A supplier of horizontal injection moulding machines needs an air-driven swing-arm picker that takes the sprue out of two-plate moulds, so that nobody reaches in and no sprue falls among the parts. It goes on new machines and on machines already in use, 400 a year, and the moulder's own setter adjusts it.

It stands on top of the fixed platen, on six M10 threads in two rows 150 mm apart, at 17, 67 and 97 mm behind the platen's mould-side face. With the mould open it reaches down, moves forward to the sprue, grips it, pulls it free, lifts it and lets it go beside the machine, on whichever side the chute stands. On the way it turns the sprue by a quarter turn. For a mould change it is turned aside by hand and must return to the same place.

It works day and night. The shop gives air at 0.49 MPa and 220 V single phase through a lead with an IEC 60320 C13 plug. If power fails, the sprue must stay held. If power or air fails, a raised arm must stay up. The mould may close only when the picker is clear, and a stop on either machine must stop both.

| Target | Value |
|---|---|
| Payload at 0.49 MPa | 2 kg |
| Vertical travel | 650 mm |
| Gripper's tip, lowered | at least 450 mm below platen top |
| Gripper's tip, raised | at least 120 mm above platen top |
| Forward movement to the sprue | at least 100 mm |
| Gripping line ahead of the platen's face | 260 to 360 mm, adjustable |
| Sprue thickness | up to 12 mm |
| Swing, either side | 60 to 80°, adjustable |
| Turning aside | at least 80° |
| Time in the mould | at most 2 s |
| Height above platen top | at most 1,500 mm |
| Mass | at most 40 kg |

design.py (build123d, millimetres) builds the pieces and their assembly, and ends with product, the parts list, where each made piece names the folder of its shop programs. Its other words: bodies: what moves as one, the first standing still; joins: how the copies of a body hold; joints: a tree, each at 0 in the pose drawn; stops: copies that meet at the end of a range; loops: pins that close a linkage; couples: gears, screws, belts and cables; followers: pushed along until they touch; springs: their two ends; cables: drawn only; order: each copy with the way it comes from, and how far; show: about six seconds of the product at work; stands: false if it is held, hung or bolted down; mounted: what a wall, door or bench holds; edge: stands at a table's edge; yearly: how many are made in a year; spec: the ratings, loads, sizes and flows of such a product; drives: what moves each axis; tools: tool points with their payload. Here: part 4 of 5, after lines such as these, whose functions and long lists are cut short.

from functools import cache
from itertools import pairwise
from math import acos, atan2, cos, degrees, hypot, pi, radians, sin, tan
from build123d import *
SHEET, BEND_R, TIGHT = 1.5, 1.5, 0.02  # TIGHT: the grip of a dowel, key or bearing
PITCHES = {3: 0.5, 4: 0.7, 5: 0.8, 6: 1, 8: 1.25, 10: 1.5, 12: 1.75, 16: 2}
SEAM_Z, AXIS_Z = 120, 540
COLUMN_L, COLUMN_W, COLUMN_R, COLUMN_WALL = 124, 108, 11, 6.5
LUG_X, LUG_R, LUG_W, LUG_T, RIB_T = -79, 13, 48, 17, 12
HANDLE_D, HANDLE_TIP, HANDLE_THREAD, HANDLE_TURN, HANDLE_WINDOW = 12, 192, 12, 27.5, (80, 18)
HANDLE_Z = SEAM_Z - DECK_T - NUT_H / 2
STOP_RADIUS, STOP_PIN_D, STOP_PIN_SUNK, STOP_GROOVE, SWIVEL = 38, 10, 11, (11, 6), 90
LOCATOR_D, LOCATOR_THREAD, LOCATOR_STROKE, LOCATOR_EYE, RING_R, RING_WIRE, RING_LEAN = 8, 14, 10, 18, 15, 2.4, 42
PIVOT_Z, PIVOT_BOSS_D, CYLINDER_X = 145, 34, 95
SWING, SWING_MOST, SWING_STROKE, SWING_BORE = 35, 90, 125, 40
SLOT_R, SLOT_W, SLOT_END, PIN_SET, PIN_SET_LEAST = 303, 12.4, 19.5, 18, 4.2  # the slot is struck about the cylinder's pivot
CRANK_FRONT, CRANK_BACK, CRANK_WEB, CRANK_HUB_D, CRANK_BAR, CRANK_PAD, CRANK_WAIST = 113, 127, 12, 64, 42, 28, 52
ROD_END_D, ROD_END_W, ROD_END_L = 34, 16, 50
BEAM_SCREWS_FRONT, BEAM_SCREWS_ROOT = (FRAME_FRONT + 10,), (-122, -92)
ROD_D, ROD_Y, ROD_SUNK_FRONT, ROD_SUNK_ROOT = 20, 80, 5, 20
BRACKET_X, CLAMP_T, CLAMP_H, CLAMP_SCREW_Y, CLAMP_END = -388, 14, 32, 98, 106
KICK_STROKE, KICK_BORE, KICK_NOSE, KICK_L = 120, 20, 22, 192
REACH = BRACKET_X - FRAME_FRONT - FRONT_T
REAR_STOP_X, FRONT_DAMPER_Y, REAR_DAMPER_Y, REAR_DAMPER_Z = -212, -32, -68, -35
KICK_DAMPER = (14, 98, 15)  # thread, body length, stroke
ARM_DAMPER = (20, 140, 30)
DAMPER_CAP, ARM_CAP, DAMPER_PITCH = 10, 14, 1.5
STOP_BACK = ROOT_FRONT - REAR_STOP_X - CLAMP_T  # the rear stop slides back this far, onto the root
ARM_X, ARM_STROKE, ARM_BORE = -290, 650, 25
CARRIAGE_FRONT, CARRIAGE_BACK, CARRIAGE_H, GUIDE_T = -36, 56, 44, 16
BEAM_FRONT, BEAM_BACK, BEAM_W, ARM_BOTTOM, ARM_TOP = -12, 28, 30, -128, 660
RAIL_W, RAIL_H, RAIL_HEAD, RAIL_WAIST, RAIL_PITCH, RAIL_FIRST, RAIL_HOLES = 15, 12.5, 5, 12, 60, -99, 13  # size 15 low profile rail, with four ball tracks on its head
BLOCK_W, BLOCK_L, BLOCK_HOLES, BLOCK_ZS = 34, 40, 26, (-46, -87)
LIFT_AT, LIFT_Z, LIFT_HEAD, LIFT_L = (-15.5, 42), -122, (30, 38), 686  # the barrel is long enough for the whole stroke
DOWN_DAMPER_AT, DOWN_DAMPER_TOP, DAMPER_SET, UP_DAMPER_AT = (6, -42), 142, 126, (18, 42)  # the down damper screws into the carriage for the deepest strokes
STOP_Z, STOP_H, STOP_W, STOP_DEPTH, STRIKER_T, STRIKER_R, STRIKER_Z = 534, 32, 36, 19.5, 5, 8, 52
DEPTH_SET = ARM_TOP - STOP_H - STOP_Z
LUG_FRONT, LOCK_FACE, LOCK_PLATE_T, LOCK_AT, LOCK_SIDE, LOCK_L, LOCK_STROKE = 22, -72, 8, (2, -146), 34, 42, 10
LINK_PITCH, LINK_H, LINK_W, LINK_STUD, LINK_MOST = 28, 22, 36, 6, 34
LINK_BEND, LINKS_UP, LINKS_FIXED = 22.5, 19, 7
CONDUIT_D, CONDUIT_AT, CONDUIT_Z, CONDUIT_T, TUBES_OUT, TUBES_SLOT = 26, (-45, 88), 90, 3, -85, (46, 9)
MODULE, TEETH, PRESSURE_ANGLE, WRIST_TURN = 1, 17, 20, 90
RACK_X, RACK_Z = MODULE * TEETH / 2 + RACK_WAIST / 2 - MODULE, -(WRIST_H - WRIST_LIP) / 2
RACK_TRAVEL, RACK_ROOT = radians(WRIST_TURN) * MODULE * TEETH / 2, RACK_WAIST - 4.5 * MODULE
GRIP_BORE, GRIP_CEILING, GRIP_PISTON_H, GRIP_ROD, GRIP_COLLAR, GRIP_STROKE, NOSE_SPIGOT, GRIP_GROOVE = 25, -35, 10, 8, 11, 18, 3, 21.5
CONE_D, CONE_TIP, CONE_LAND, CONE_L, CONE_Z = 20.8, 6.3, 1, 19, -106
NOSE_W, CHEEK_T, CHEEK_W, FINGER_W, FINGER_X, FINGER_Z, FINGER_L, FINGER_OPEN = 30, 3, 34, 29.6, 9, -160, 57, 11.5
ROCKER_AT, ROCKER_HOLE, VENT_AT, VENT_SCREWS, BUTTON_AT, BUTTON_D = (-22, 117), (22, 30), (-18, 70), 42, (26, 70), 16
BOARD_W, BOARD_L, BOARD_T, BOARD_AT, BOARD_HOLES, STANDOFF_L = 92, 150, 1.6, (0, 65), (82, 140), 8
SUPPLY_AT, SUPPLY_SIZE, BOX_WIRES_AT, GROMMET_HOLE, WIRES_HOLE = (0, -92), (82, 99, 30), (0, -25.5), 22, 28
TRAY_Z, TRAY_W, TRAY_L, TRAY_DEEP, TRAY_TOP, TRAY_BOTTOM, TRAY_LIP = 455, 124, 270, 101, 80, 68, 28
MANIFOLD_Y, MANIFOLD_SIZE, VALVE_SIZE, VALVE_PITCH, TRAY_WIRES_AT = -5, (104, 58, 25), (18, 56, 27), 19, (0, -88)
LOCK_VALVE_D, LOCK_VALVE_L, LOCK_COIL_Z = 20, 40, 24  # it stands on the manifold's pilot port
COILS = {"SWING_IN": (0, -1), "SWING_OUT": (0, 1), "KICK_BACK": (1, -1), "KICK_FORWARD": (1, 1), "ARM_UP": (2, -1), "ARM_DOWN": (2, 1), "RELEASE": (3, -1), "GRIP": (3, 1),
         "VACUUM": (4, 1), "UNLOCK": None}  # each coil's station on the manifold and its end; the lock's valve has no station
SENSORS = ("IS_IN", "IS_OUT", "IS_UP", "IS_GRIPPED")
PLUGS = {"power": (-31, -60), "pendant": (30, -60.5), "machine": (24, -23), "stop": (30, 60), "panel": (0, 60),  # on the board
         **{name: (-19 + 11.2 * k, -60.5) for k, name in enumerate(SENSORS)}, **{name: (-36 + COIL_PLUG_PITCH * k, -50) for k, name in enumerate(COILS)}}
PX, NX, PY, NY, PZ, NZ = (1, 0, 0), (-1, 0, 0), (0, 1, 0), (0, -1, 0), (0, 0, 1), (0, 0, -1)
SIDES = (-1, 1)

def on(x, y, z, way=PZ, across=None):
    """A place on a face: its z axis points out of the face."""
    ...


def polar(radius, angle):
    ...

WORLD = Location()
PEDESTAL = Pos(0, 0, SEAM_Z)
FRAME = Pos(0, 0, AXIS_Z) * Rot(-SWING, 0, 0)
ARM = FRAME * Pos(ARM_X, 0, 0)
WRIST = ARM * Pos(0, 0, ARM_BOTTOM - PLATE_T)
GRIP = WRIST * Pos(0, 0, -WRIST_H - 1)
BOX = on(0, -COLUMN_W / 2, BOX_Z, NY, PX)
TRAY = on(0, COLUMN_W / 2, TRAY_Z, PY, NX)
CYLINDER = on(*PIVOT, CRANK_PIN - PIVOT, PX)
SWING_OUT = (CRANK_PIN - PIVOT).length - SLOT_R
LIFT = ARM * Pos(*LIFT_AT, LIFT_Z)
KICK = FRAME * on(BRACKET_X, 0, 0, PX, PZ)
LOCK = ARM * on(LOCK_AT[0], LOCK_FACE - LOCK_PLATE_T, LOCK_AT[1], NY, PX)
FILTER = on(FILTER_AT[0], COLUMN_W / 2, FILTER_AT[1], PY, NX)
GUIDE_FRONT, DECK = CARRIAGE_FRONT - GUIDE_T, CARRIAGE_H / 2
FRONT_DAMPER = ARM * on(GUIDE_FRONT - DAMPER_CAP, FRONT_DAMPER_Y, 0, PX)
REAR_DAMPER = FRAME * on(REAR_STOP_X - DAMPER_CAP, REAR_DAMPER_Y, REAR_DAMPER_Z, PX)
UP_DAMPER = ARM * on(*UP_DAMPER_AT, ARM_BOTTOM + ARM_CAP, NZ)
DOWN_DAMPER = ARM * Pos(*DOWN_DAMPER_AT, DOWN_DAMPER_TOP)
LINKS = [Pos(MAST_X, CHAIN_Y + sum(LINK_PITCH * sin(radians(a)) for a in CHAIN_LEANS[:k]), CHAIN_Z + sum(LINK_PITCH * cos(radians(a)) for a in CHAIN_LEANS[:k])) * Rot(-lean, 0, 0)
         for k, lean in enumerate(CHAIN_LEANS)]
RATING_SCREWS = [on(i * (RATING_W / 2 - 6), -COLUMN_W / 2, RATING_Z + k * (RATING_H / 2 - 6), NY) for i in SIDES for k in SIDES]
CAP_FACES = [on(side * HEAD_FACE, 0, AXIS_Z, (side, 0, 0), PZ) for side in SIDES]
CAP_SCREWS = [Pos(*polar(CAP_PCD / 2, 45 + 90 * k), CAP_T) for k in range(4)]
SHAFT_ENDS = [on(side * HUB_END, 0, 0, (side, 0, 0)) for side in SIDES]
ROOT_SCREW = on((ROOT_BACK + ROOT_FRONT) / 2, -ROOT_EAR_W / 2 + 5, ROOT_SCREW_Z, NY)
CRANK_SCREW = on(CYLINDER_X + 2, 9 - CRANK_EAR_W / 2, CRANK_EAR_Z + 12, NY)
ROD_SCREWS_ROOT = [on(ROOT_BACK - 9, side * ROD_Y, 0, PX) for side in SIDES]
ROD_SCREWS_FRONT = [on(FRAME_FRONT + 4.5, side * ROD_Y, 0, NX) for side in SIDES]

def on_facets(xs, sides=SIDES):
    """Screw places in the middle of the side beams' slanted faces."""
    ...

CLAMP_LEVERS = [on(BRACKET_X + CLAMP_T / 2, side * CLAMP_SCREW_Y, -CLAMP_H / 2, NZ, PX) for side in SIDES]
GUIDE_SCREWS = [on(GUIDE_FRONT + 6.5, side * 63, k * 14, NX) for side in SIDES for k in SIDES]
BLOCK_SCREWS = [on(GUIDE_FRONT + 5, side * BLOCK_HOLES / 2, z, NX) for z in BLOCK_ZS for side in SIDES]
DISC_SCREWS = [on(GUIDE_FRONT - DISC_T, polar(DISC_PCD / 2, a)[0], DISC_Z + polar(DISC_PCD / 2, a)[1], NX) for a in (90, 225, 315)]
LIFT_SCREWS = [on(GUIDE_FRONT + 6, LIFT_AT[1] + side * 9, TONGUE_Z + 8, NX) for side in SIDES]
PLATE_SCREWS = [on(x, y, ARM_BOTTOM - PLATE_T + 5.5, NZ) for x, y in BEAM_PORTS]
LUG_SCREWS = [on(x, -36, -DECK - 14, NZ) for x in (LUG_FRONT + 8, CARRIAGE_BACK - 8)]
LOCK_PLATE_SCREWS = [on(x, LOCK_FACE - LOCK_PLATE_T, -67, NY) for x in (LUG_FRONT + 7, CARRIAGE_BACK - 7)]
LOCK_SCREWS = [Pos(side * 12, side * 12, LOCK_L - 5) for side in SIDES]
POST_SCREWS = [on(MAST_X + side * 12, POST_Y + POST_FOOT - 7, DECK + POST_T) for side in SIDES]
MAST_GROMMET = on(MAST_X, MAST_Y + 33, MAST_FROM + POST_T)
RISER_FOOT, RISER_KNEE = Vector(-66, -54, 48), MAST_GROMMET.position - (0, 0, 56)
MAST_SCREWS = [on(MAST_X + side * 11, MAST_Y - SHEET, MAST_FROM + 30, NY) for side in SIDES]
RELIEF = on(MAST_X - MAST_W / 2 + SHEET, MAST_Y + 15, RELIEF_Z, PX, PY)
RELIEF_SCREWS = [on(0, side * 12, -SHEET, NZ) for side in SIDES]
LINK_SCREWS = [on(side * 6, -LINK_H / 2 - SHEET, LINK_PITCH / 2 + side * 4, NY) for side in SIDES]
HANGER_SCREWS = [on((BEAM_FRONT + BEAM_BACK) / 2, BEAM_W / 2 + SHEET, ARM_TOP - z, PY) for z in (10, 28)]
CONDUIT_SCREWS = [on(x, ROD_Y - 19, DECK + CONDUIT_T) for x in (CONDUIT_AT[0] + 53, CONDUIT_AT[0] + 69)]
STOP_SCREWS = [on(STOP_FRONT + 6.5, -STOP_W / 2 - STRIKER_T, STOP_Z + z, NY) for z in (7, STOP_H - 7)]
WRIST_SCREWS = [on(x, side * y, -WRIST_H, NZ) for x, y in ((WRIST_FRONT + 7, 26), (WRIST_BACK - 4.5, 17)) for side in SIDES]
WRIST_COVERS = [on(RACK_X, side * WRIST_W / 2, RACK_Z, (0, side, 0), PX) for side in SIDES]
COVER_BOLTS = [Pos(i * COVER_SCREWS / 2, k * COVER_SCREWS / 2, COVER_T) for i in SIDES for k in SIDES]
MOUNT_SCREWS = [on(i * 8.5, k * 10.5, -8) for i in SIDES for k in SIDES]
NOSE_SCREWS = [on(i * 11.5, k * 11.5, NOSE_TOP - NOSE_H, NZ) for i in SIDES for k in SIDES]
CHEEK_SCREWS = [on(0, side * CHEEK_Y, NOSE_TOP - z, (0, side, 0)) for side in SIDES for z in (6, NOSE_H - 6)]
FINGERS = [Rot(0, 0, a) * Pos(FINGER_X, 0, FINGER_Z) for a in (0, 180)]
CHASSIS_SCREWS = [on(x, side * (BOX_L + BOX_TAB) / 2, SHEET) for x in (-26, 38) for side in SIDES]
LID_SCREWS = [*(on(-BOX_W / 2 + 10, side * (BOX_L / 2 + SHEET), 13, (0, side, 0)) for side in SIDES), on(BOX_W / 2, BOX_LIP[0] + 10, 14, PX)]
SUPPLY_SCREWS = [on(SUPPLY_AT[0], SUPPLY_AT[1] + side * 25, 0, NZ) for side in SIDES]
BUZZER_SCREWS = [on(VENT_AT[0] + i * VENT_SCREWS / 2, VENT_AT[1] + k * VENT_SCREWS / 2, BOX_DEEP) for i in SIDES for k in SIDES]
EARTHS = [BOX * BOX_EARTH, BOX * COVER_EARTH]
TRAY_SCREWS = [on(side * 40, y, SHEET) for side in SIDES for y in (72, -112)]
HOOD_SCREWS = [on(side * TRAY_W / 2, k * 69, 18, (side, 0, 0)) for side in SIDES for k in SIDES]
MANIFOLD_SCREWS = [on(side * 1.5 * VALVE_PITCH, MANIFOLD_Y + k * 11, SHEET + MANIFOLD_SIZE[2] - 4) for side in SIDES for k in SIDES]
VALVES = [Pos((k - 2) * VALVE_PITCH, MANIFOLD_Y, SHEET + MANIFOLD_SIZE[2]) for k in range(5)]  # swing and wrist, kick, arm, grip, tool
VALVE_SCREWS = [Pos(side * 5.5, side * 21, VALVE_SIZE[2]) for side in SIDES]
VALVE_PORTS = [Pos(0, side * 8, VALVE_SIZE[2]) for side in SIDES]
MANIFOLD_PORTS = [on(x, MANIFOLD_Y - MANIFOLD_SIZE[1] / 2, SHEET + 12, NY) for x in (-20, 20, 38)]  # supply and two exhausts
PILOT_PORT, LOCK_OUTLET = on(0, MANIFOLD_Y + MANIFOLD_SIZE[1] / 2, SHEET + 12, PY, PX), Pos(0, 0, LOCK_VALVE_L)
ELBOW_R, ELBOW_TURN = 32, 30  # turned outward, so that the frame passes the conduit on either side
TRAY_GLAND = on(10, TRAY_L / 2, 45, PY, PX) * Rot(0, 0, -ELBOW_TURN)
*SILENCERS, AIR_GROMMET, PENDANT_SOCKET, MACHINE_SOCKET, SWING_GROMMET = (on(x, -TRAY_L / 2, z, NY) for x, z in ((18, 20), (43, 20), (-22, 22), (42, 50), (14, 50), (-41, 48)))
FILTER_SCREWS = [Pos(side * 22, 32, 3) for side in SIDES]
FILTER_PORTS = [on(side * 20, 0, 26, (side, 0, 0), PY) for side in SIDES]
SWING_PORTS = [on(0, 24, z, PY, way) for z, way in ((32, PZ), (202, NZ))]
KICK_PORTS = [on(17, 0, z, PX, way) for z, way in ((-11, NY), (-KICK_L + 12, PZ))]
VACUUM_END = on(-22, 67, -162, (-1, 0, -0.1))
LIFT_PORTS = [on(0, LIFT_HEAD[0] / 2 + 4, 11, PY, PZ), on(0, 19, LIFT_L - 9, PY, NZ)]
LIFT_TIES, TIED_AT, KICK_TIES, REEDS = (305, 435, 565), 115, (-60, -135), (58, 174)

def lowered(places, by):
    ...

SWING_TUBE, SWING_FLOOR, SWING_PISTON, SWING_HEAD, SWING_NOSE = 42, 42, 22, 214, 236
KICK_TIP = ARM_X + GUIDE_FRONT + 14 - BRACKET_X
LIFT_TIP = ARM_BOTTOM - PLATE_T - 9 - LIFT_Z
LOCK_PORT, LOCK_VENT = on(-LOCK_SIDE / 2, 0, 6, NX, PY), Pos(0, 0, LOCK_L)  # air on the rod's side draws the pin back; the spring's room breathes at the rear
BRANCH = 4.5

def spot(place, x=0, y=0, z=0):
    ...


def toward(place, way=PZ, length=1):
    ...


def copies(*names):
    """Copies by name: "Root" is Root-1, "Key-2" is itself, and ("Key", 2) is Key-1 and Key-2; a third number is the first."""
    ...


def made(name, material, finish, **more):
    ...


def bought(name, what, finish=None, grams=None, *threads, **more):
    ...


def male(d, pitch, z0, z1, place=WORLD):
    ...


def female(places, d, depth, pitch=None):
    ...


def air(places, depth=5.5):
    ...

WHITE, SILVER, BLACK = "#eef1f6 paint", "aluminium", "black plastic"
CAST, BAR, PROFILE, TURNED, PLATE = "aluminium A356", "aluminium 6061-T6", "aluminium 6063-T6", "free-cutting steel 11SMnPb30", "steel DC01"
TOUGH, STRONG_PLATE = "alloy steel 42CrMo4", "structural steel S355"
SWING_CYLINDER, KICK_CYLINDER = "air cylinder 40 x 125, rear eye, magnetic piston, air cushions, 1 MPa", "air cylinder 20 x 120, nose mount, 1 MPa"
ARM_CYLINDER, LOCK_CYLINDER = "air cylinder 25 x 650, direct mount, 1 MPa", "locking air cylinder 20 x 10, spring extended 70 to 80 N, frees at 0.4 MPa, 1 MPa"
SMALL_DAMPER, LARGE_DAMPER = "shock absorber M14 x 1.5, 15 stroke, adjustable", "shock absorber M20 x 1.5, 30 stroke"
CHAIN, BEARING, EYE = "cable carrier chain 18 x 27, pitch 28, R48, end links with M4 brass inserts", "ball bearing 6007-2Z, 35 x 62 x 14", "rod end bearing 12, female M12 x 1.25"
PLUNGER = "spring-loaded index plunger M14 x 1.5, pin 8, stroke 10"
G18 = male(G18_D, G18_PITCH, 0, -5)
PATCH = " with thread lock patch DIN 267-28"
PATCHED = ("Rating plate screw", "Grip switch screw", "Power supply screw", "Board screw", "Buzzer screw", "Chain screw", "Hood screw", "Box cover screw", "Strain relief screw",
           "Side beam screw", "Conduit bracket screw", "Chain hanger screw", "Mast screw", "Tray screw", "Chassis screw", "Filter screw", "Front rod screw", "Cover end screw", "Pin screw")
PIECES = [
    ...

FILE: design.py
    made("Damper lug", BAR, WHITE, threads=female([on(LUG_FRONT, REAR_DAMPER_Y, REAR_DAMPER_Z, NX)], KICK_DAMPER[0], CARRIAGE_BACK - LUG_FRONT, DAMPER_PITCH)),
    made("Lock plate", BAR, WHITE),
    made("Mast bracket", STRONG_PLATE, WHITE), made("Mast", PLATE, WHITE), made("Conduit bracket", STRONG_PLATE, WHITE),
    made("Arm beam", PROFILE, "#9496ac anodised aluminium"), made("Chain hanger", PLATE, "zinc steel"), made("Depth stop", BAR, "#a9a9b4 anodised aluminium"),
    made("Striker", STRONG_PLATE, "nickel"), made("Nut strip", STRONG_PLATE, "zinc steel"),
    made("End plate", BAR, "#77767e anodised aluminium"), made("Wrist housing", BAR, "#77767e anodised aluminium"), made("Wrist cover", BAR, "#26262b anodised aluminium"),
    made("Rack", TOUGH, "steel"), made("Wrist piston", "phosphor bronze", "bronze"), made("Pinion shaft", TOUGH, "blackened steel"), made("Wrist bush", "phosphor bronze", "bronze"),
    made("Top bush", "phosphor bronze", "bronze"),
    made("Gripper mount", BAR, "#4a4850 anodised aluminium"), made("Gripper body", BAR, "#9496ac anodised aluminium"), made("Gripper nose", BAR, "#a9a9b4 anodised aluminium"),
    made("Grip piston", "stainless steel 303", "stainless steel", threads=[male(5, 0.8, CONE_Z - 1.5, CONE_Z - 9)]),
    made("Grip cone", "case-hardening steel 16MnCr5", "blackened steel", threads=female([WORLD], 5, 10)),
    made("Side plate", STRONG_PLATE, "nickel"), made("Finger", "steel C45", "nickel"), made("Finger pin", "stainless steel 303", "stainless steel"),
    made("Roller", "case-hardening steel 16MnCr5", "blackened steel"),
    made("Piston spring", "spring steel", "steel"), made("Finger spring", "spring steel", "steel"),
    made("Chassis", PLATE, WHITE), made("Box cover", PLATE, WHITE), made("Control board", "FR4", "green"), made("Valve tray", PLATE, WHITE), made("Valve hood", "aluminium 5052-H32", WHITE),
    *(bought(name, what + PATCH if name in PATCHED else what) for what, names in {
        "ISO7380 M3x6": ("Rating plate screw", "Grip switch screw", "Power supply screw", "Board screw", "Buzzer screw"), "ISO7380 M3x8": ("Block cover screw", "Side plate screw"),
        "ISO7380 M4x6": ("Chain screw", "Hood screw", "Box cover screw", "Strain relief screw"), "ISO7380 M4x10": ("Side beam screw", "Conduit bracket screw", "Chain hanger screw"),
        "ISO7380 M5x8": ("Mast screw", "Tray screw", "Chassis screw"), "ISO7380 M5x10": ("Filter screw",),
        "ISO7380 M5x16": ("Bearing cap screw",), "ISO7380 M8x20": ("Front rod screw",), "ISO10642 M10x25": ("Shaft screw",),
        "ISO4762 M3x14": ("Wrist cover screw",), "ISO4762 M3x20": ("Mount screw",), "ISO4762 M3x30": ("Nose screw",), "ISO4762 M3x35": ("Valve screw",),
        "ISO4762 M4x6": ("Cover end screw",), "ISO4762 M4x14": ("Rail screw", "Mount cross screw"), "ISO4762 M4x16": ("Rail block screw",),
        "ISO4762 M4x30": ("Manifold screw",), "ISO4762 M4x45": ("Lock cylinder screw",), "ISO4762 M4x55": ("Wrist screw",),
        "ISO4762 M5x14": ("Mast bracket screw",), "ISO4762 M5x40": ("Depth stop screw",), "ISO4762 M5x20": ("Arm cylinder screw", "End plate screw"),
        "ISO4762 M6x20": ("Guide plate screw", "Lock plate screw"), "ISO4762 M6x25": ("Damper lug screw",), "ISO4762 M6x30": ("Rear stop screw",),
        "ISO4762 M8x30": ("Rear rod screw",), "ISO4762 M8x40": ("Root screw",), "ISO4762 M8x35": ("Crank screw",), "ISO4762 M8x16": ("Pin screw",), "ISO7089 M8": ("Pin washer",),
        "ISO10511 M4": ("Earth nut",), "ISO7040 M12": ("Crank pin nut",), "ISO7040 M16": ("Setting nut",), "ISO7089 M12": ("Crank pin washer",),
        "ISO4035 M8": ("Kick rod nut",), "ISO4035 M8x1": ("Switch nut",), "ISO4035 M10x1.25": ("Arm rod nut",), "ISO4035 M12x1.25": ("Rod end nut",),
        "ISO4035 M14x1.5": ("Kick damper nut",), "ISO2338 3x24": ("Roller pin",), "ISO2338 5x10": ("Wrist dowel",), "ISO2338 5x12": ("Stud pin",), "ISO2338 10x16": ("Swivel stop pin",), "DIN6799 4": ("Finger pin clip",),
        "CLINCH M4": ("Clinch nut",), "STANDOFF M3x8": ("Standoff",), "STUD M4x10": ("Earth stud",), "ORING 16x2": ("Piston seal",), "ORING 21x2": ("Grip seal",), "ORING 22x1.5": ("Cover seal",)}.items()
        for name in names),
    bought("Plunger body", PLUNGER, "zinc steel", 24, male(LOCATOR_THREAD, 1.5, 0, 1 - LUG_T)), bought("Locating pin", PLUNGER, "stainless steel", 24),
    bought("Earth washer", "toothed lock washer DIN 6798 A 4.3", "zinc steel", 0.2), bought("Mast grommet", "rubber grommet for a 22 hole in 6 plate", "black rubber", 3, material="rubber"),
    bought("Slot bush", "oval rubber bush for a slot of 46 x 9", "black rubber", 2, material="rubber"), bought("Earth terminal", "crimp ring terminal M4, 2.5 mm2, tinned copper", "nickel", 1),
    bought("Damper set screw", "set screw M6 x 12 with a brass tip", "blackened steel", 2, male(6, 1, 0, -12)), bought("Piston magnet", "ring magnet 23 x 11 x 3, NdFeB", "nickel", 7),
    bought("Thrust washer", "plain washer ISO 7093 16, 17 x 50 x 3", "zinc steel", 41), bought("Pull ring", "split ring 32, stainless steel", "stainless steel", 3),
    bought("Bearing outer ring", BEARING, "steel", 100), bought("Bearing inner ring", BEARING, "steel", 55), bought("Key", "parallel key DIN 6885 A 8 x 7 x 36", "steel", 15),
    bought("Rod end", EYE, "nickel", 95, *female([on(0, 0, -ROD_END_L, NZ)], 12, 22, 1.25)), bought("Rod end ball", EYE, "steel", 25),
    bought("Strain relief", "cable carrier strain relief block with M4 brass inserts", BLACK, 6, *female(lowered(RELIEF_SCREWS, SHEET), 4, 6), material="PA6-GF30"),
    bought("Bonding washer", "toothed lock washer DIN 6798 A 5.3", "zinc steel", 0.3), bought("Lead grommet", "rubber grommet for a 28 hole", "black rubber", 3, material="rubber"),
    bought("Clamp lever", "adjustable clamp lever M6 x 28", "nickel", 35, male(6, 1, 0, -28)),
    bought("Swing barrel", SWING_CYLINDER, "black paint", 380, *air(SWING_PORTS[:1])), bought("Swing cylinder head", SWING_CYLINDER, SILVER, 130, *air(SWING_PORTS[1:])),
    bought("Swing rod", SWING_CYLINDER, "chrome", 330, male(12, 1.25, SLOT_R - ROD_END_L - 10, SLOT_R - ROD_END_L + 18)),
    bought("Kick barrel", KICK_CYLINDER, SILVER, 115, *air(KICK_PORTS[1:])),
    bought("Kick cylinder head", KICK_CYLINDER, "black paint", 55, male(KICK_NOSE, 1.5, 0, CLAMP_T + 9), *air(KICK_PORTS[:1])),
    bought("Kick rod", KICK_CYLINDER, "chrome", 95, male(8, 1.25, KICK_TIP - 20, KICK_TIP)),
    bought("Kick nose nut", "cylinder nose nut M22 x 1.5", "zinc steel", 18, *female([Pos(0, 0, 7)], KICK_NOSE, 7, 1.5)),
    bought("Arm barrel", ARM_CYLINDER, "#9b9ca4 paint", 420, *air(LIFT_PORTS[:1]), *female(lowered([LIFT.inverse() * ARM * p for p in LIFT_SCREWS], GUIDE_T - 6), 5, 11)),
    bought("Arm cylinder cap", ARM_CYLINDER, "black paint", 25, *air(LIFT_PORTS[1:])), bought("Arm rod", ARM_CYLINDER, "chrome", 440, male(10, 1.25, LIFT_TIP + 26.5, LIFT_TIP)),
    bought("Lock cylinder", LOCK_CYLINDER, "#8d8e98 anodised aluminium", 95, *female([LOCK_PORT, LOCK_VENT], 5, 5)), bought("Lock pin", LOCK_CYLINDER, "chrome", 28),
    bought("Kick damper", SMALL_DAMPER, "blackened steel", 85, male(KICK_DAMPER[0], DAMPER_PITCH, 0, -KICK_DAMPER[1])),
    bought("Kick damper knob", SMALL_DAMPER, "#e8622c plastic", 3), bought("Kick damper plunger", SMALL_DAMPER, "#e8622c plastic", 10),
    bought("Arm damper", LARGE_DAMPER, "blackened steel", 215, male(ARM_DAMPER[0], DAMPER_PITCH, 0, -ARM_DAMPER[1])),
    bought("Arm damper plunger", LARGE_DAMPER, "brass", 28), bought("Arm damper cap", LARGE_DAMPER, "#e8622c plastic", 2),
    bought("Arm damper nut", "lock nut M20 x 1.5, 26 across flats", "zinc steel", 17, *female([Pos(0, 0, 8)], 20, 8, DAMPER_PITCH)),
    bought("Ball bushing", "linear ball bushing LM20UU", "steel", 87), bought("Rail", "profile guide rail 15 x 12.5, 788 long", "steel", 985),
    bought("Rail block", "linear guide block, size 15, short", "steel", 90, *female([on(CARRIAGE_FRONT, side * BLOCK_HOLES / 2, 0, NX) for side in SIDES], 4, 7)),
    bought("Chain link", CHAIN, "#161c22 plastic", 9, material="PA6-GF30"),
    bought("Chain end link", CHAIN, "#161c22 plastic", 13, *female(lowered(LINK_SCREWS, SHEET), 4, 6), material="PA6-GF30"),
    bought("Kick cable tie", "cable tie 4.8 x 120", BLACK, 1, material="PA6"), bought("Arm cable tie", "cable tie 4.8 x 120", BLACK, 1, material="PA6"),
    bought("Bundle tie", "cable tie 3.6 x 100", BLACK, 0.5, material="PA6"), bought("Wrist flow control", "meter-out flow control elbow M5, tube 4", "brass", 8, male(5, 0.8, 0, -4)),
    bought("Conduit gland", "corrugated conduit gland M25 x 1.5", BLACK, 22, male(25, 1.5, 0, -11)),
    bought("Conduit elbow", "corrugated conduit elbow M25 x 1.5", BLACK, 35, male(25, 1.5, 0, -11)),
    bought("Tube cap", "push-in blanking cap, tube 6", "#c0281e plastic", 2), bought("Small flow control", "meter-out flow control elbow G1/8, tube 4", BLACK, 14, G18),
    bought("Conduit gland nut", "lock nut M25 x 1.5", BLACK, 4, *female([Pos(0, 0, 6)], 25, 6, 1.5)),
    bought("Flow control", "meter-out flow control elbow G1/8, tube 6", BLACK, 16, G18), bought("Elbow fitting", "push-in elbow M5, tube 4", "brass", 5, male(5, 0.8, 0, -4)),
    bought("Branch fitting", "push-in Y fitting G1/8, tubes 6 and 4", BLACK, 12, G18), bought("Valve fitting", "push-in fitting G1/8, tube 6", "nickel", 8, G18),
    bought("Small valve fitting", "push-in fitting G1/8, tube 4", "nickel", 7, G18), bought("Supply fitting", "push-in fitting G1/8, tube 8", "nickel", 11, G18),
    bought("Supply elbow", "push-in elbow G1/8, tube 8", BLACK, 12, G18), bought("Pilot fitting", "push-in fitting M5, tube 4", "nickel", 3, male(5, 0.8, 0, -4)),
    bought("Silencer", "sintered bulkhead silencer M16, tube 8", "brass", 24, male(16, 1.5, 0, -10)), bought("Lock breather", "sintered breather M5", "brass", 2, male(5, 0.8, 0, -4)),
    bought("Filter regulator", "filter regulator G1/8 with gauge and bracket, 0.05 to 0.85 MPa", "#3a3c42 plastic", 330, *air(FILTER_PORTS, 7)),
    bought("Manifold", "valve manifold, 5 stations, pitch 19", SILVER, 310, *air(MANIFOLD_PORTS, 7), *female([PILOT_PORT], 5, 6),
           *female(lowered([v * p for v in VALVES for p in VALVE_SCREWS], VALVE_SIZE[2]), 3, 10)),
    bought("Cylinder valve", "5/3 solenoid valve G1/8, spring-centred with all ports closed, two coils 24 V 2.5 W", SILVER, 185, *air(VALVE_PORTS, 7)),
    bought("Grip valve", "3/2 solenoid valve G1/8, stays as set, two coils 24 V 2.5 W", SILVER, 165, *air(VALVE_PORTS[:1], 7)),
    bought("Tool valve", "3/2 solenoid valve G1/8, spring return, 24 V 2.5 W", SILVER, 110, *air(VALVE_PORTS[:1], 7)),
    bought("Lock valve", "3/2 miniature solenoid valve, M5 stud and M5 outlet, normally closed, spring return, 24 V 1 W, 1 MPa", SILVER, 55, male(5, 0.8, 0, -4), *female([LOCK_OUTLET], 5, 6)),
    bought("Reed switch", "cylinder reed switch 24 V 0.1 A", BLACK, 12),
    bought("Switch band", "switch mounting band for a 42 tube", "stainless steel", 4, material="stainless steel 304", flexible=True),
    bought("Arm up switch", "inductive proximity switch M8 x 1, 2 mm on all metals, PNP 24 V 0.2 A, keyed 3-pin socket", "#c0281e plastic", 12, male(8, 1, 0, 32)),
    bought("Grip switch", "magnetic proximity switch with a slotted flange, 24 V, keyed 3-pin M5 socket", BLACK, 5), bought("Grommet", "rubber grommet for a 22 hole", "black rubber", 2, material="rubber"),
    bought("Mains inlet", "mains inlet IEC 60320 C14, L N PE, snap-in, 250 V 10 A", BLACK, 10, material="PA6"),
    bought("Fuse holder", "shock-safe panel fuse holder 5 x 20, snap-in, with fuse 250 V 1 A", BLACK, 7, material="PA6"),
    bought("Pendant socket", "round keyed socket, 6 pins, M16", "nickel", 14, male(16, 1.5, 0, -10)),
    bought("Machine socket", "round keyed socket, 12 pins, M16", "nickel", 15, male(16, 1.5, 0, -10)),
    bought("Stop button", "latching stop button 16 mm, normally closed, 24 V 3 A", "#a8401e plastic", 14, male(16, 1.5, 0, -10)),
    bought("Panel nut", "panel nut M16 x 1.5", "nickel", 3, *female([Pos(0, 0, 4)], 16, 4, 1.5)),
    bought("Power switch", "two-pole rocker switch 250 V 6 A, snap-in 22 x 30", BLACK, 14, material="PA6"),
    bought("Lamp", "snap-in LED indicator 6 mm, 24 V", "#20242c plastic", 2, material="PA6"),
    bought("Power supply", "enclosed switching power supply 230 V to 24 V 1.5 A 35 W", SILVER, 230, *female(lowered(SUPPLY_SCREWS, SHEET), 3, 6)),
    bought("Buzzer", "panel buzzer 24 V 30 mA", BLACK, 25, *female([on(p.position.X - VENT_AT[0], p.position.Y - VENT_AT[1], 0) for p in BUZZER_SCREWS], 3, 6)),
]

# Chain links from LINKS_FIXED on roll over the bend; those below them never leave the mast's line.
ROLLING = range(LINKS_FIXED, len(LINKS))
LINK_BODIES = ["carriage"] * LINKS_FIXED + [f"link {k}" for k in ROLLING]
BODIES = {  # The bundle ties and the tube cap sit on tubes alone; each is listed with the body that carries its tube
    "foot": copies("Foot", "Rating plate", ("Rating plate screw", 4), "Swivel stop pin", "Swivel stud", "Stud pin", "Thrust washer", "Setting nut"),
    "clamp": copies("Clamp nut", "Clamp handle"),
    "locating pin": copies("Locating pin", "Pull ring"),
    "pedestal": copies("Pedestal", "Plunger body", ("Bearing outer ring", 2), ("Bearing cap", 2), ("Bearing cap screw", 8), "Cylinder pin-2", "Pin washer-2", "Pin screw-2",
                       "Conduit elbow", "Conduit gland nut-1", ("Branch fitting", 2), ("Valve fitting", 3), ("Small valve fitting", 3), ("Supply fitting", 4), "Supply elbow",
                       "Pilot fitting-1", ("Silencer", 2), "Filter regulator", ("Filter screw", 2), "Valve tray", ("Tray screw", 4), "Manifold", ("Manifold screw", 4),
                       ("Cylinder valve", 3), "Grip valve", "Tool valve", "Lock valve", ("Valve screw", 10), "Valve hood", ("Hood screw", 4), ("Clinch nut", 7), ("Grommet", 2), ("Lead grommet", 2),
                       "Mains inlet", "Fuse holder", "Pendant socket", "Machine socket", "Stop button", ("Panel nut", 5), ("Earth stud", 2), ("Earth nut", 2), ("Earth washer", 2),
                       ("Earth terminal", 2), "Bonding washer", "Chassis", ("Chassis screw", 4), "Power supply", ("Power supply screw", 2), ("Standoff", 4), "Control board",
                       ("Board screw", 4), "Box cover", ("Cover end screw", 2), "Box cover screw", "Power switch", ("Lamp", 3), "Buzzer", ("Buzzer screw", 4)),
    "swing barrel": copies("Swing barrel", "Swing cylinder head", ("Reed switch", 2), ("Switch band", 2), ("Flow control", 2)),
    "swing rod": copies("Swing rod", "Rod end", "Rod end nut"),
    "frame": copies("Swing shaft", ("Bearing inner ring", 2), ("Key", 2), ("Shaft washer", 2), ("Shaft screw", 2), "Crank", "Root", "Root screw", ("Guide rod", 2), ("Rear rod screw", 2),
                    "Crank screw", ("Front rod screw", 2), "Front plate", ("Side beam", 2), ("Side beam screw", 12)),
    "rear stop": copies("Rear stop", "Rear stop screw"),
    "crank pin": copies("Cylinder pin-1", "Pin washer-1", "Pin screw-1", "Rod end ball", "Crank pin washer", "Crank pin nut"),
    "kick bracket": copies("Kick bracket", ("Clamp lever", 2), "Kick barrel", "Kick cylinder head", "Kick nose nut", ("Kick cable tie", 2), "Kick damper-1", "Kick damper knob-1",
                           "Kick damper nut-1", ("Small flow control", 2)),
    "carriage": copies("Carriage", ("Ball bushing", 4), "Guide plate", ("Guide plate screw", 4), ("Rail block", 2), ("Rail block screw", 4), "Block cover", ("Block cover screw", 3),
                       "Kick rod", "Kick rod nut",
                       "Arm barrel", "Arm cylinder cap", ("Arm cylinder screw", 2), ("Arm cable tie", 3), ("Flow control", 4, 3), "Kick damper-2", "Kick damper knob-2", "Kick damper nut-2",
                       "Arm damper-1",
                       "Arm damper nut", "Damper set screw", "Damper lug", ("Damper lug screw", 2), "Lock plate", ("Lock plate screw", 2), "Lock cylinder", ("Lock cylinder screw", 2),
                       "Pilot fitting-2", "Lock breather", "Strain relief", ("Strain relief screw", 2), "Arm up switch",
                       "Switch nut", "Mast bracket", "Mast grommet", ("Bundle tie", 2), ("Mast bracket screw", 2), "Mast", ("Mast screw", 2), "Chain end link-1", ("Chain link",
                       LINKS_FIXED - 1),
                       ("Chain screw", 2), "Conduit bracket",
                       ("Conduit bracket screw", 2), "Conduit gland", "Conduit gland nut-2"),
    "front plunger": ["Kick damper plunger-1"], "rear plunger": ["Kick damper plunger-2"], "up plunger": ["Arm damper plunger-1", "Arm damper cap-1"],
    "down damper": ["Arm damper-2"], "down plunger": ["Arm damper plunger-2", "Arm damper cap-2"], "lock pin": ["Lock pin-1"],
    "arm": copies("Arm beam", "Slot bush", "Rail", ("Rail screw", RAIL_HOLES), "Chain hanger", ("Chain hanger screw", 2), "Nut strip", "End plate", ("End plate screw", 4),
                  "Arm rod", ("Arm rod nut", 2), "Wrist housing", ("Wrist screw", 4), ("Wrist cover", 2), ("Cover seal", 2), ("Wrist cover screw", 8), "Wrist bush", "Top bush",
                  ("Wrist dowel", 2), ("Wrist flow control", 2), "Tube cap"),
    "depth stop": copies("Depth stop", ("Depth stop screw", 2), "Striker"),
    "rack": copies("Rack", ("Wrist piston", 2), ("Piston seal", 2)),
    "gripper": copies("Pinion shaft", "Gripper mount", "Mount cross screw", ("Mount screw", 4), "Gripper body", "Gripper nose", ("Nose screw", 4), ("Side plate", 2), ("Side plate screw", 4),
                      ("Finger pin", 2),
                      ("Finger pin clip", 2), "Grip switch", ("Grip switch screw", 2), "Elbow fitting-1", "Piston spring"),
    "grip piston": copies("Grip piston", "Piston magnet", "Grip cone", "Grip seal"),
    "rear finger": copies("Finger-1", "Roller-1", "Roller pin-1", "Finger spring"), "front finger": copies("Finger-2", "Roller-2", "Roller pin-2"),
    **{f"link {k}": [f"Chain link-{k}"] for k in ROLLING[:-1]}, LINK_BODIES[-1]: copies("Chain end link-2", ("Chain screw", 4, 3)),
}


def joint(name, kind, parent, child, place, way, span=None, **more):
    return {"name": name, "type": kind, "on": parent, "moves": child, "at": spot(place), "axis": toward(place, way), **({"range": list(span)} if span else {}), **more}


def chain_bends(travel):
    """The bend at each link's hinge with the arm so far down: the half circle rolls back a link for every two pitches."""
    first, ramp = LINKS_UP - travel / (2 * LINK_PITCH), lambda v: max(0, min(1, v))
    return {k: LINK_BEND * (ramp(k + 1 - first) - ramp(k + 1 - first - 180 / LINK_BEND)) for k in ROLLING}


DROP = STOP_Z + STRIKER_Z - DOWN_DAMPER_TOP - ARM_CAP  # the arm's travel with the depth stop as drawn
DAMPER_OUT = DECK + ARM_DAMPER[1] - DOWN_DAMPER_TOP + DAMPER_PITCH  # so far up, the down damper is off its thread
JOINTS = [
    joint("clamp", "screw", "foot", "clamp", Pos(0, 0, HANDLE_Z), PZ, (-HANDLE_TURN, 0), pitch=PITCHES[16], holds_by=["Clamp nut-1", "Foot-1"]),
    joint("swivel", "hinge", "foot", "pedestal", PEDESTAL, PZ, (0, SWIVEL), after={"clamp": -HANDLE_TURN, "locating pin": LOCATOR_STROKE}, holds_by=["Locating pin-1", "Foot-1"]),
    joint("locating pin", "slide", "pedestal", "locating pin", Pos(LUG_X, 0, SEAM_Z), PZ, (0, LOCATOR_STROKE)),
    # The frame swings as far the other way once the pin is in the slot's other half; the range is one side's
    joint("swing", "hinge", "pedestal", "frame", FRAME, NX, (-SWING, SWING_MOST - SWING), after={"swing setting": PIN_SET - PIN_SET_LEAST}),
    # The pin clamps anywhere in the slot: outward for 50 degrees, near the middle for 90, and in the other half for the other side.
    joint("swing setting", "hinge", "frame", "crank pin", FRAME * Pos(CRANK_FRONT, 0, PIVOT_Z - AXIS_Z), NX, (PIN_SET - SLOT_END, PIN_SET + SLOT_END), after={"swing": -SWING},
          holds_by=["Crank pin washer-1", "Crank-1"]),
    joint("swing cylinder pivot", "hinge", "pedestal", "swing barrel", CYLINDER, PX),
    joint("swing cylinder rod", "slide", "swing barrel", "swing rod", CYLINDER * Pos(0, 0, SWING_HEAD), PZ, (-SWING_OUT, SWING_STROKE - SWING_OUT)),
    joint("reach setting", "slide", "frame", "kick bracket", KICK, NZ, (-STOP_BACK, REACH), after={"stop setting": -STOP_BACK}, holds_by=["Kick bracket-1", "Guide rod-1"]),
    joint("stop setting", "slide", "frame", "rear stop", FRAME * Pos(REAR_STOP_X, -ROD_Y, 0), NX, (-STOP_BACK, REACH), after={"reach setting": REACH}, holds_by=["Rear stop-1", "Guide rod-1"]),
    joint("kick", "slide", "kick bracket", "carriage", KICK, PZ, (0, KICK_STROKE), after={"reach setting": KICK_STROKE}),
    joint("front damper", "slide", "kick bracket", "front plunger", FRONT_DAMPER, PZ, (0, KICK_DAMPER[2])),
    joint("rear damper", "slide", "carriage", "rear plunger", REAR_DAMPER, PZ, (0, KICK_DAMPER[2])),
    joint("drop lock", "slide", "carriage", "lock pin", LOCK, PZ, (0, LOCK_STROKE)),
    joint("arm", "slide", "carriage", "arm", ARM, NZ, (0, ARM_STROKE), after={"drop lock": LOCK_STROKE, "depth setting": DEPTH_SET, "damper setting": 360 * DAMPER_SET / DAMPER_PITCH}),
    joint("depth setting", "slide", "arm", "depth stop", ARM * Pos(BEAM_FRONT - RAIL_H / 2, 0, STOP_Z), PZ, (-DROP, DEPTH_SET), holds_by=["Depth stop-1", "Rail-1"], comes_out=True),
    joint("damper setting", "screw", "carriage", "down damper", DOWN_DAMPER, NZ, (-360 * DAMPER_OUT / DAMPER_PITCH, 360 * DAMPER_SET / DAMPER_PITCH), pitch=DAMPER_PITCH,
          holds_by=["Damper set screw-1", "Arm damper-2"], comes_out=True),
    joint("down damper", "slide", "down damper", "down plunger", DOWN_DAMPER, PZ, (-ARM_DAMPER[2], 0)),
    joint("up damper", "slide", "carriage", "up plunger", UP_DAMPER, PZ, (0, ARM_DAMPER[2])),
    joint("wrist", "hinge", "arm", "gripper", WRIST, NZ, (0, WRIST_TURN)),
    joint("wrist piston", "slide", "arm", "rack", WRIST * Pos(RACK_X, 0, RACK_Z), NY, (0, RACK_TRAVEL)),
    joint("grip", "slide", "gripper", "grip piston", GRIP * Pos(0, 0, GRIP_CEILING), NZ, (0, GRIP_STROKE)),
    *(joint(name, "hinge", "gripper", name, GRIP * place, PY, (-1, FINGER_OPEN + 0.5)) for name, place in zip(("rear finger", "front finger"), FINGERS)),
    *(joint(f"link {k}", "hinge", LINK_BODIES[k - 1], LINK_BODIES[k], ARM * LINKS[k], NX, (-1 - chain_bends(0)[k], LINK_MOST - chain_bends(0)[k]), limp=True) for k in ROLLING),
]


def stroke(start, end, seconds):
    marks = [mark for mark in range(0, ARM_STROKE, 2 * LINK_PITCH) if min(start, end) < mark < max(start, end)]
    steps = []
    for before, travel in pairwise([start, *sorted(marks, reverse=end < start), end]):
        bends = chain_bends(travel)
        links = {f"link {k}": bend - chain_bends(0)[k] for k, bend in bends.items() if not all(chain_bends(t).get(k + i, 0) == LINK_BEND for t in (before, travel) for i in (0, 1))}
        steps.append({"move": {"arm": travel, **links}, "seconds": round(seconds * abs(travel - before) / abs(end - start), 3), "steady": True})
    return steps


def put(names, place=WORLD, way=PZ, travel=60):
    return {"put": copies(*names) if isinstance(names, list) else [names] if isinstance(names, str) and names[0] == "@" else copies(names), "from": toward(place, way), "travel": travel}


def each(name, places, frame=WORLD, travel=40, first=1):
    """One step for each copy, which comes in along its own axis."""
    return [put(f"{name}-{k}", frame * place, PZ, travel) for k, place in enumerate(places, first)]


def group(name, steps, place, way, travel):
    return [{"group": name, "steps": steps}, put(f"@{name}", place, way, travel)]


def laid(names, how):
    return {"put": copies(*names), "in_place": how}

def earthed(k):
    return [put(f"Earth stud-{k}", EARTHS[k - 1], NZ, 15), *(put(f"Earth {name}-{k}", EARTHS[k - 1], PZ, 15) for name in ("washer", "terminal", "nut"))]


INWARD = Rot(180, 0, 0)
ORDER = [  # The handle, the cylinder's pivot pin, the cone and the screws without a patch that ride on the frame go in with liquid thread lock
    put("Foot"), put("Rating plate", way=NY), *each("Rating plate screw", RATING_SCREWS), put("Swivel stop pin"),
    *group("stud", [put("Swivel stud"), put("Stud pin", way=PX, travel=20)], WORLD, PZ, 50), put("Clamp nut", way=NZ, travel=120), put("Clamp handle", way=PX),
    put("Pedestal"), *({"put": [name], "path": [[0, 0, 150], [0, -100, 0]]} for name in copies("Thrust washer", "Setting nut")),
    put(["Plunger body", "Locating pin"], travel=40), laid(["Pull ring"], "opened"),
    *group("shaft", [put("Swing shaft"), put(["Bearing inner ring-1", "Bearing outer ring-1"], way=NX, travel=100)], WORLD, NX, 220),
    put(["Bearing inner ring-2", "Bearing outer ring-2"], way=PX, travel=100),
    *each("Bearing cap", CAP_FACES, travel=80), *each("Bearing cap screw", [face * p for face in CAP_FACES for p in CAP_SCREWS]), put([("Key", 2)], FRAME, PZ, 15),
    put("Cylinder pin-2", way=PX, travel=40),
    *group("swing cylinder", [put(["Swing barrel", "Swing cylinder head", "Swing rod"]), put("Rod end nut", CYLINDER), put(["Rod end", "Rod end ball"], CYLINDER),
                              *each("Flow control", SWING_PORTS, CYLINDER),
                              put([("Reed switch", 2)], CYLINDER, (1, 1, 0), 20), laid([("Switch band", 2)], "tied")], WORLD, PX, 40),
    put("Pin washer-2", way=PX), put("Pin screw-2", way=PX), put("Cylinder pin-1", way=PX), put("Pin washer-1", way=NX), put("Pin screw-1", way=NX),
    put("Crank", way=PX, travel=80), put("Crank pin washer", way=PX), put("Crank pin nut", way=PX),
    *group("root", [put("Root"), put([("Guide rod", 2)], way=NX), *each("Rear rod screw", ROD_SCREWS_ROOT, FRAME)], WORLD, NX, 80),
    *each("Shaft washer", SHAFT_ENDS, FRAME), *each("Shaft screw", SHAFT_ENDS, FRAME), put("Root screw", FRAME * ROOT_SCREW), put("Crank screw", FRAME * CRANK_SCREW),
    put("Rear stop", way=NX, travel=440), put("Rear stop screw", FRAME),
    *group("carriage", [
        put("Carriage"), put([("Ball bushing", 2)], way=NX, travel=100), put([("Ball bushing", 4, 3)], way=NX),
        put(["Arm damper-1", "Arm damper plunger-1", "Arm damper cap-1"], ARM, NZ, 60), put("Arm damper nut", ARM, NZ, 120),
        put(["Arm damper-2", "Arm damper plunger-2", "Arm damper cap-2"], ARM, PZ, 40), put("Damper set screw", way=PX),
        put("Damper lug", ARM, NZ), *each("Damper lug screw", LUG_SCREWS, ARM), put(["Kick damper-2", "Kick damper knob-2", "Kick damper plunger-2"], way=NX, travel=80),
        put("Kick damper nut-2", way=NX, travel=80),
        put("Conduit bracket", ARM), *each("Conduit bracket screw", CONDUIT_SCREWS, ARM), put("Conduit gland", ARM), put("Conduit gland nut-2", ARM, NZ, 15),
        put("Mast bracket", ARM), *each("Mast bracket screw", POST_SCREWS, ARM), put("Mast grommet", ARM, PZ, 10),
        *group("guided arm", [
            put("Arm beam"), put("Slot bush", way=PX, travel=10), put("Rail", way=NX), put([("Rail screw", RAIL_HOLES)], way=NX), put("Rail block-1", ARM, NZ, 110),
            put("Rail block-2", ARM, NZ, 70),
            put("Depth stop", ARM, PZ, 140), put("Striker", ARM, NY), *each("Depth stop screw", STOP_SCREWS, ARM, 50),
            put("Chain hanger", ARM, PY), put("Nut strip", ARM, PZ, 40), *each("Chain hanger screw", HANGER_SCREWS, ARM),
            put("Guide plate", way=NX), *each("Rail block screw", BLOCK_SCREWS, ARM),
            put("Block cover", way=NX), *each("Block cover screw", DISC_SCREWS, ARM), put(["Arm barrel", "Arm cylinder cap", "Arm rod"], way=PX),
            *each("Arm cylinder screw", LIFT_SCREWS, ARM),
            put("Arm rod nut-1", ARM, NZ), put("End plate", ARM, NZ), *each("End plate screw", PLATE_SCREWS, ARM), put("Arm rod nut-2", ARM, NZ)], WORLD, NX, 100),
        *each("Guide plate screw", GUIDE_SCREWS, ARM), *each("Flow control", LIFT_PORTS, LIFT, 10, 3), laid([("Arm cable tie", 3)], "tied"),
        put("Lock plate", ARM, NY), *each("Lock plate screw", LOCK_PLATE_SCREWS, ARM), put(["Lock cylinder", "Lock pin"], LOCK), *each("Lock cylinder screw", LOCK_SCREWS, LOCK, 60),
        put("Pilot fitting-2", LOCK * LOCK_PORT, PZ, 20), put("Lock breather", LOCK), put("Arm up switch", LOCK), put("Switch nut", LOCK),
        laid([("Bundle tie", 2)], "tied"), *group("mast", [put("Mast"), put("Strain relief", ARM, PY), *each("Strain relief screw", RELIEF_SCREWS, ARM * RELIEF)], ARM, PZ, 60),
        *each("Mast screw", MAST_SCREWS, ARM),
        *(laid([name], "opened") for name in copies("Chain end link-1", ("Chain link", len(LINKS) - 2), "Chain end link-2")),
        *each("Chain screw", [link * p for link in (LINKS[0], LINKS[-1]) for p in LINK_SCREWS], ARM)], WORLD, NX, 420),
    *group("kick", [put("Kick bracket"), put(["Kick barrel", "Kick cylinder head", "Kick rod"], way=NX, travel=80), put("Kick nose nut", way=PX), put("Kick rod nut", way=PX),
                    put(["Kick damper-1", "Kick damper knob-1", "Kick damper plunger-1"], way=NX), put("Kick damper nut-1", way=PX), *each("Small flow control", KICK_PORTS, KICK, 20),
                    laid([("Kick cable tie", 2)], "tied"), *each("Clamp lever", CLAMP_LEVERS, FRAME)], WORLD, NX, 320),
    put("Front plate", way=NX), *each("Front rod screw", ROD_SCREWS_FRONT, FRAME), put("Side beam-1", FRAME, NY), put("Side beam-2", FRAME, PY),
    *each("Side beam screw", on_facets(BEAM_SCREWS_FRONT + BEAM_SCREWS_ROOT), FRAME),
    *group("wrist", [put("Wrist housing"), put("Wrist bush-1", WRIST),
                     *group("rack", [put("Rack"), put("Wrist piston-2", WRIST, PY, 10), laid(["Piston seal-2"], "opened")], WRIST, PY, 70),
                     *group("second piston", [put("Wrist piston-1"), laid(["Piston seal-1"], "opened")], WRIST, NY, 30),
                     put("Pinion shaft", WRIST, PZ, 70), put("Top bush", WRIST), put([("Wrist dowel", 2)], WRIST),
                     *each("Cover seal", WRIST_COVERS, WRIST), *each("Wrist cover", WRIST_COVERS, WRIST),
                     *each("Wrist cover screw", [cover * p for cover in WRIST_COVERS for p in COVER_BOLTS], WRIST),
                     *each("Wrist flow control", WRIST_COVERS, WRIST)], WRIST, NZ, 40),
    *each("Wrist screw", WRIST_SCREWS, WRIST, 70),
    *group("gripper", [
        put("Gripper body"), put("Gripper mount", GRIP), *each("Mount screw", MOUNT_SCREWS, GRIP),
        *group("piston", [put("Grip piston"), laid(["Grip seal"], "opened"), *(put(name, GRIP, NZ, 80) for name in ("Piston magnet", "Piston spring", "Gripper nose", "Grip cone"))],
               GRIP, NZ, 60),
        *each("Nose screw", NOSE_SCREWS, GRIP), put("Side plate-1", GRIP, NY), put("Side plate-2", GRIP, PY),
        *each("Side plate screw", CHEEK_SCREWS, GRIP), *group("rear finger", [put("Finger-1"), put("Roller-1", GRIP, PX, 20), put("Roller pin-1", GRIP, PY)], GRIP, PX, 40),
        put("Finger pin-1", GRIP, NY),
        put("Finger spring", GRIP, NX), *group("front finger", [put("Finger-2"), put("Roller-2", GRIP, NX, 20), put("Roller pin-2", GRIP, PY)], GRIP, NX, 40), put("Finger pin-2", GRIP, NY),
        put([("Finger pin clip", 2)], GRIP, NZ, 15), put("Grip switch", GRIP, PY), put([("Grip switch screw", 2)], GRIP, PY), put("Elbow fitting-1", GRIP, PX)], GRIP, NZ, 30),
    put("Mount cross screw", way=NX), put("Tube cap", ARM * VACUUM_END, PZ, 20),
    *group("filter", [put("Filter regulator"), put("Supply fitting-1", FILTER * FILTER_PORTS[0]), put("Supply elbow", FILTER * FILTER_PORTS[1])], FILTER, PZ, 40),
    *each("Filter screw", FILTER_SCREWS, FILTER),
    *group("tray", [put("Valve tray"), *each("Clinch nut", [p * INWARD for p in HOOD_SCREWS], TRAY, 10), put("Lead grommet-1", TRAY, PZ, 10),
                    *each("Grommet", [AIR_GROMMET, SWING_GROMMET], TRAY, 10)], TRAY, PZ, 40),
    *each("Tray screw", TRAY_SCREWS, TRAY),
    *group("manifold", [put("Manifold"), put([("Supply fitting", 4, 2)], TRAY, NY), put("Lock valve", TRAY, PY), put("Pilot fitting-1", TRAY, PY)], TRAY, PZ, 90),
    *each("Manifold screw", MANIFOLD_SCREWS, TRAY),
    put([("Cylinder valve", 3), "Grip valve", "Tool valve"], TRAY), put([("Valve screw", 10)], TRAY),
    put([("Branch fitting", 2), ("Valve fitting", 3), ("Small valve fitting", 3)], TRAY),
    put("Conduit elbow", TRAY, PY), put("Conduit gland nut-1", TRAY, NY, 15), put([("Silencer", 2), "Pendant socket", "Machine socket"], TRAY, NY, 35),
    put([("Panel nut", 4)], TRAY, PY, 20),
    put("Valve hood", TRAY, PZ, 110), *each("Hood screw", HOOD_SCREWS, TRAY),
    *group("chassis", [put("Chassis"), put("Clinch nut-7", BOX, NX, 10), put([("Standoff", 4)], BOX, NZ), *earthed(1), put("Lead grommet-2", BOX, PZ, 10),
                       put("Power supply", BOX), put([("Power supply screw", 2)], BOX, NZ), put("Control board", BOX), put([("Board screw", 4)], BOX)], BOX, PZ, 40),
    put("Bonding washer", BOX), *each("Chassis screw", CHASSIS_SCREWS, BOX),
    *group("cover", [put("Box cover"), *each("Clinch nut", [p * INWARD for p in LID_SCREWS[:2]], BOX, 10, 5), put(["Power switch", "Stop button", ("Lamp", 3)], BOX),
                     put(["Mains inlet", "Fuse holder"], BOX, NY, 50),
                     *earthed(2), put("Panel nut-5", BOX, NZ), put("Buzzer", BOX, NZ), *each("Buzzer screw", BUZZER_SCREWS, BOX)], BOX, PZ, 70),
    *each("Cover end screw", LID_SCREWS[:2], BOX, 15), put("Box cover screw", BOX, PX, 15),
]

# ---------------------------------------------------------------- tubes and leads
def way(body, frame, bend, *corners):
    """Points (body, place, direction) along straight runs whose corners are rounded to that radius."""
    points = [(frame * Pos(*corner)).position for corner in corners]
    ways = [(b - a).normalized() for a, b in pairwise(points)]
    marks = [(points[0], ways[0])]
    for point, (before, after) in zip(points[1:], pairwise(ways)):
        reach = bend * tan(radians(before.get_angle(after)) / 2)
        marks += [(point - before * reach, before), (point + after * reach, after)]
    marks.append((points[-1], ways[-1]))
    return [(body, *marks[0])] + [(body, *b) for a, b in pairwise(marks) if (b[0] - a[0]).dot(b[1]) > 1]


def back(run):
    return [(body, point, -direction) for body, point, direction in run[::-1]]


def beside(run, across, radius, angle):
    """The run of one line of a bundle; across is square to the bundle where it starts."""
    u, v = polar(radius, angle)
    line, side, last = [], Vector(across), run[0][2]
    for body, point, direction in run:
        side = (side - (last + direction) * (side.dot(direction) / (1 + last.dot(direction)))).normalized()
        line.append((body, point + side * u + direction.cross(side) * v, direction))
        last = direction
    return line


def socket(body, place, tube, elbow=True):
    """The end of a tube in a push-in fitting, on its way out."""
    centre = tube + 9 - (tube + 5) / 2
    return way(body, place, 0, (6, 0, centre), (tube + 11, 0, centre)) if elbow else way(body, place, 0, (0, 0, 7), (0, 0, tube + 10))


def cable(d, colour, *runs):
    return {"d": d, "finish": f"{colour} plastic", "through": [[body, [round(v, 2) for v in point], [round(v, 4) for v in direction]] for run in runs for body, point, direction in run]}


BLUE, TURQUOISE, RED, DARK, LIGHT, BROWN, GREEN = "#4a6fc8", "#1d8fbe", "#d8343c", "#1c1e26", "#a9a9b4", "#6b4226", "#7fae2a"
ELBOW = TRAY * TRAY_GLAND
# The conduit's loop has bends of three diameters
MOUTH, TURN_OUT = ((ARM.inverse() * ELBOW * Pos(ELBOW_R + x, 0, 7 + ELBOW_R)).position for x in (20, 70))
LOOP = way("frame", ARM, 3 * CONDUIT_D, MOUTH, TURN_OUT, (195, 210, 385), (70, 260, 415), (*CONDUIT_AT, CONDUIT_Z + 62), (*CONDUIT_AT, CONDUIT_Z + 31))
HOSE = (way("pedestal", ELBOW, 0, (ELBOW_R + 4, 0, 7 + ELBOW_R), (ELBOW_R + 24, 0, 7 + ELBOW_R)) + [("pedestal", *LOOP[2][1:]), *LOOP[3:-3], ("carriage", *LOOP[-3][1:])]
        + way("carriage", ARM, 0, (*CONDUIT_AT, CONDUIT_Z + 31), (*CONDUIT_AT, CONDUIT_Z + 8)))
TRUNK = way("pedestal", ELBOW, ELBOW_R, (0, 0, -13), (0, 0, 7 + ELBOW_R), (ELBOW_R + 2, 0, 7 + ELBOW_R))[:-1] + HOSE[1:-1] + way("carriage", ARM, 0, (*CONDUIT_AT, CONDUIT_Z),
    (*CONDUIT_AT, CONDUIT_Z - 12))[1:]
RISER = way("carriage", ARM, 27, (-67, 60, 36), (-67, 46, 4), (-67, 36, -38), (-67, -46, -38), RISER_FOOT, RISER_KNEE, MAST_GROMMET.position + (0, 0, 4))
CROSSING = way("pedestal", TRAY, 0, (*TRAY_WIRES_AT, 6), (*TRAY_WIRES_AT, -COLUMN_WALL - 4)) + way("pedestal", BOX, 0, (*BOX_WIRES_AT, -COLUMN_WALL - 4), (*BOX_WIRES_AT, 6))
BOARD_TOP, TIED, LEAD_D = STANDOFF_L + BOARD_T, tuple(Vector(LIFT_AT) + Vector(polar(16.3, TIED_AT)))[:2], 4  # sheathed leads of two or three cores
LEADS = {name: 360 * k / (len(COILS) + len(SENSORS)) for k, name in enumerate((*COILS, *SENSORS))}  # each lead's angle in the ring that they form in the grommets


def local(frame, run):
    """The first point of a run, in a frame's coordinates."""
    return (frame.inverse() * Pos(run[0][1])).position


def outward(k, port, tube, radius, angle, shift=0):
    """From a valve through the conduit to the carriage."""
    line, (x, y, z) = beside(TRUNK, PX, radius, angle), (VALVES[k] * VALVE_PORTS[port] * Pos(shift, 0, 7)).position
    u, _, v = local(TRAY, line)
    return way("pedestal", TRAY, 3.4 * tube, (x, y, z), (x, y, 96 - 7 * port), (x, 72, 96 - 7 * port), (u, 103, v), (u, 120, v))[:-1] + line


def on_carriage(line, bend, *corners, level=None):
    """Out of the conduit's lower end, and on through corners."""
    x, y, z = local(ARM, line[-1:])
    return line + way("carriage", ARM, bend, (x, y, z), (x, y, level or corners[0][2]), *corners)[1:]


def down_the_arm(x, d, radius, angle, z):
    """Under the kick rod, up the mast, through the chain and the beam, and out at its back."""
    links = [way(body, ARM * link, 0, (x, 3, LINK_PITCH / 2), (x, 3, LINK_PITCH))[0] for body, link in zip(LINK_BODIES, LINKS)]
    y = BEAM_W / 2 - LINK_H / 2 - 3
    return beside(RISER, PX, radius, angle) + links + way("arm", ARM, 3.2 * d, (x + 13, y, ARM_TOP - 10), (x + 13, 0, z), (BEAM_BACK + 4, 0, z))


def to_plug(name, d=LEAD_D, radius=9.8, angle=None):
    """Through the pedestal and down into a plug of its own on the board; each plug passes the grommets."""
    line, x, y = beside(CROSSING, PX, radius, LEADS.get(name, angle)), BOARD_AT[0] + PLUGS[name][0], BOARD_AT[1] + PLUGS[name][1]
    u, v, _ = local(BOX, line[-1:])
    return line + way("pedestal", BOX, 3.1 * d, (u, v, 6), (u, v, 44), (x, y, 44), (x, y, BOARD_TOP + 1))[1:]


def gathered(run, d, *corners):
    """From corners in the valve box down to where a run begins."""
    u, v, z = local(TRAY, run)
    return way("pedestal", TRAY, 3.1 * d, *corners, (u, v, corners[-1][2]), (u, v, z))[:-1] + run


def switch_lead(angle, place):
    """From the board out to the carriage."""
    line = beside(TRUNK, PX, 7.9, angle)
    u, _, v = local(TRAY, line)
    return back(gathered(to_plug(SENSORS[place]), LEAD_D, (u, 120, v), (u, 100, v), (52 - 4 * place, 84, 78),
                         (52 - 4 * place, -50, 78))[1:]) + line


def swing_tube(port, side):
    (x, y, z), (u, _, v), top = (VALVES[0] * VALVE_PORTS[port] * Pos(-BRANCH, 0, 7)).position, SWING_GROMMET.position, 89 + 7 * port
    return way("pedestal", TRAY, 20, (x, y, z), (x, y, top), (x, -78 - 7 * port, top), (u + 4 * side, -110, v - 2), (u + 4 * side, -TRAY_L / 2 - 6, v - 2))


def reed_lead(k, end):
    u, _, v = SWING_GROMMET.position
    return (way("swing barrel", CYLINDER * Rot(0, 0, 45), 0, (26, 0, REEDS[k] + 11 * end), (27, 0, REEDS[k] + 24 * end)) + way("pedestal", TRAY, 0, (-92, -205 + 12 * k, 14),
        (-84, -203 + 12 * k, 24))[:1]
            + gathered(to_plug(SENSORS[k]), LEAD_D, (u + 2 * end, -TRAY_L / 2 - 6, v + 4), (u + 2 * end, -112 + 4 * k, v + 4)))


def coil_lead(name, valve, end):
    x, y, z = (VALVES[valve] * Pos(0, end * (VALVE_SIZE[1] / 2 + 16), VALVE_SIZE[2] + 9)).position
    lane = x + (VALVE_PITCH / 2 if valve else -12)
    corners = [(x, y, z), (x, y - 6, z), (lane, y - 18, z), (lane, -70, z)] if end > 0 else [(x, y - 14, z), (x, y - 22, z)]
    return gathered(to_plug(name), LEAD_D, *corners)


def lock_lead():
    """Out under the coils, and past the first valve."""
    (x, y, z), lane, level = (PILOT_PORT * Pos(-LOCK_VALVE_D / 2 - 3, 0, LOCK_COIL_Z)).position, -MANIFOLD_SIZE[0] / 2 - 3, SHEET + MANIFOLD_SIZE[2] + VALVE_SIZE[2] + 14
    return gathered(to_plug("UNLOCK"), LEAD_D, (x, y, z), (lane, y, z), (lane, y, level), (lane, -80, level))


def wire(frame, *corners):
    return way("pedestal", frame, 7, *corners)


def mains_to_switch(k):
    """L from the fuse and N from the inlet, along the far wall."""
    (x, y), (u, v, z) = ROCKER_AT, (FUSE_TABS[1], INLET_TABS[1])[k]
    return wire(BOX, (u, v, z), (u, -86 + 4 * k, z), (-45 + 3 * k, -86 + 4 * k, 53), (-45 + 3 * k, -42, 53), (-45 + 3 * k, 30, 30), (-45 + 3 * k, 84, 26),
                (x + 10 * k - 5, y - 22, 26), (x + 10 * k - 5, y - 6, 26), (x + 10 * k - 5, y - 6, 37))


def switch_to_supply(k):
    (x, y), z = ROCKER_AT, 26 - 3 * k
    return wire(BOX, (x + 10 * k - 5, y + 6, 37), (x + 10 * k - 5, y + 6, z), (-49.5, y + 6, z), (-49.5, -10, z), (TERMINALS[k], -30, 30), (TERMINALS[k], TERMINAL_Y, 30),
                (TERMINALS[k], TERMINAL_Y, TERMINAL_Z))


def panel_lead(x, y, z, level, plug, pin):
    """From a part in the cover to the board, with a loop that lets the cover be lifted 100 and the plug be pulled."""
    u, v = BOARD_AT[0] + PLUGS[plug][0] + pin, BOARD_AT[1] + PLUGS[plug][1]
    return way("pedestal", BOX, 5, (x, y, z + 1), (x, y, level), (36 + pin / 2, 88 + pin / 2, level), (pin, 58, level), (pin - 4, 100, level), (u, v, level), (u, v, BOARD_TOP + 1))


TERMINALS, TERMINAL_Y, TERMINAL_Z = (-30, -21, -12, 12, 21), SUPPLY_AT[1] + SUPPLY_SIZE[1] / 2 - 7, SHEET + 16  # L, N, PE, 0 V, 24 V
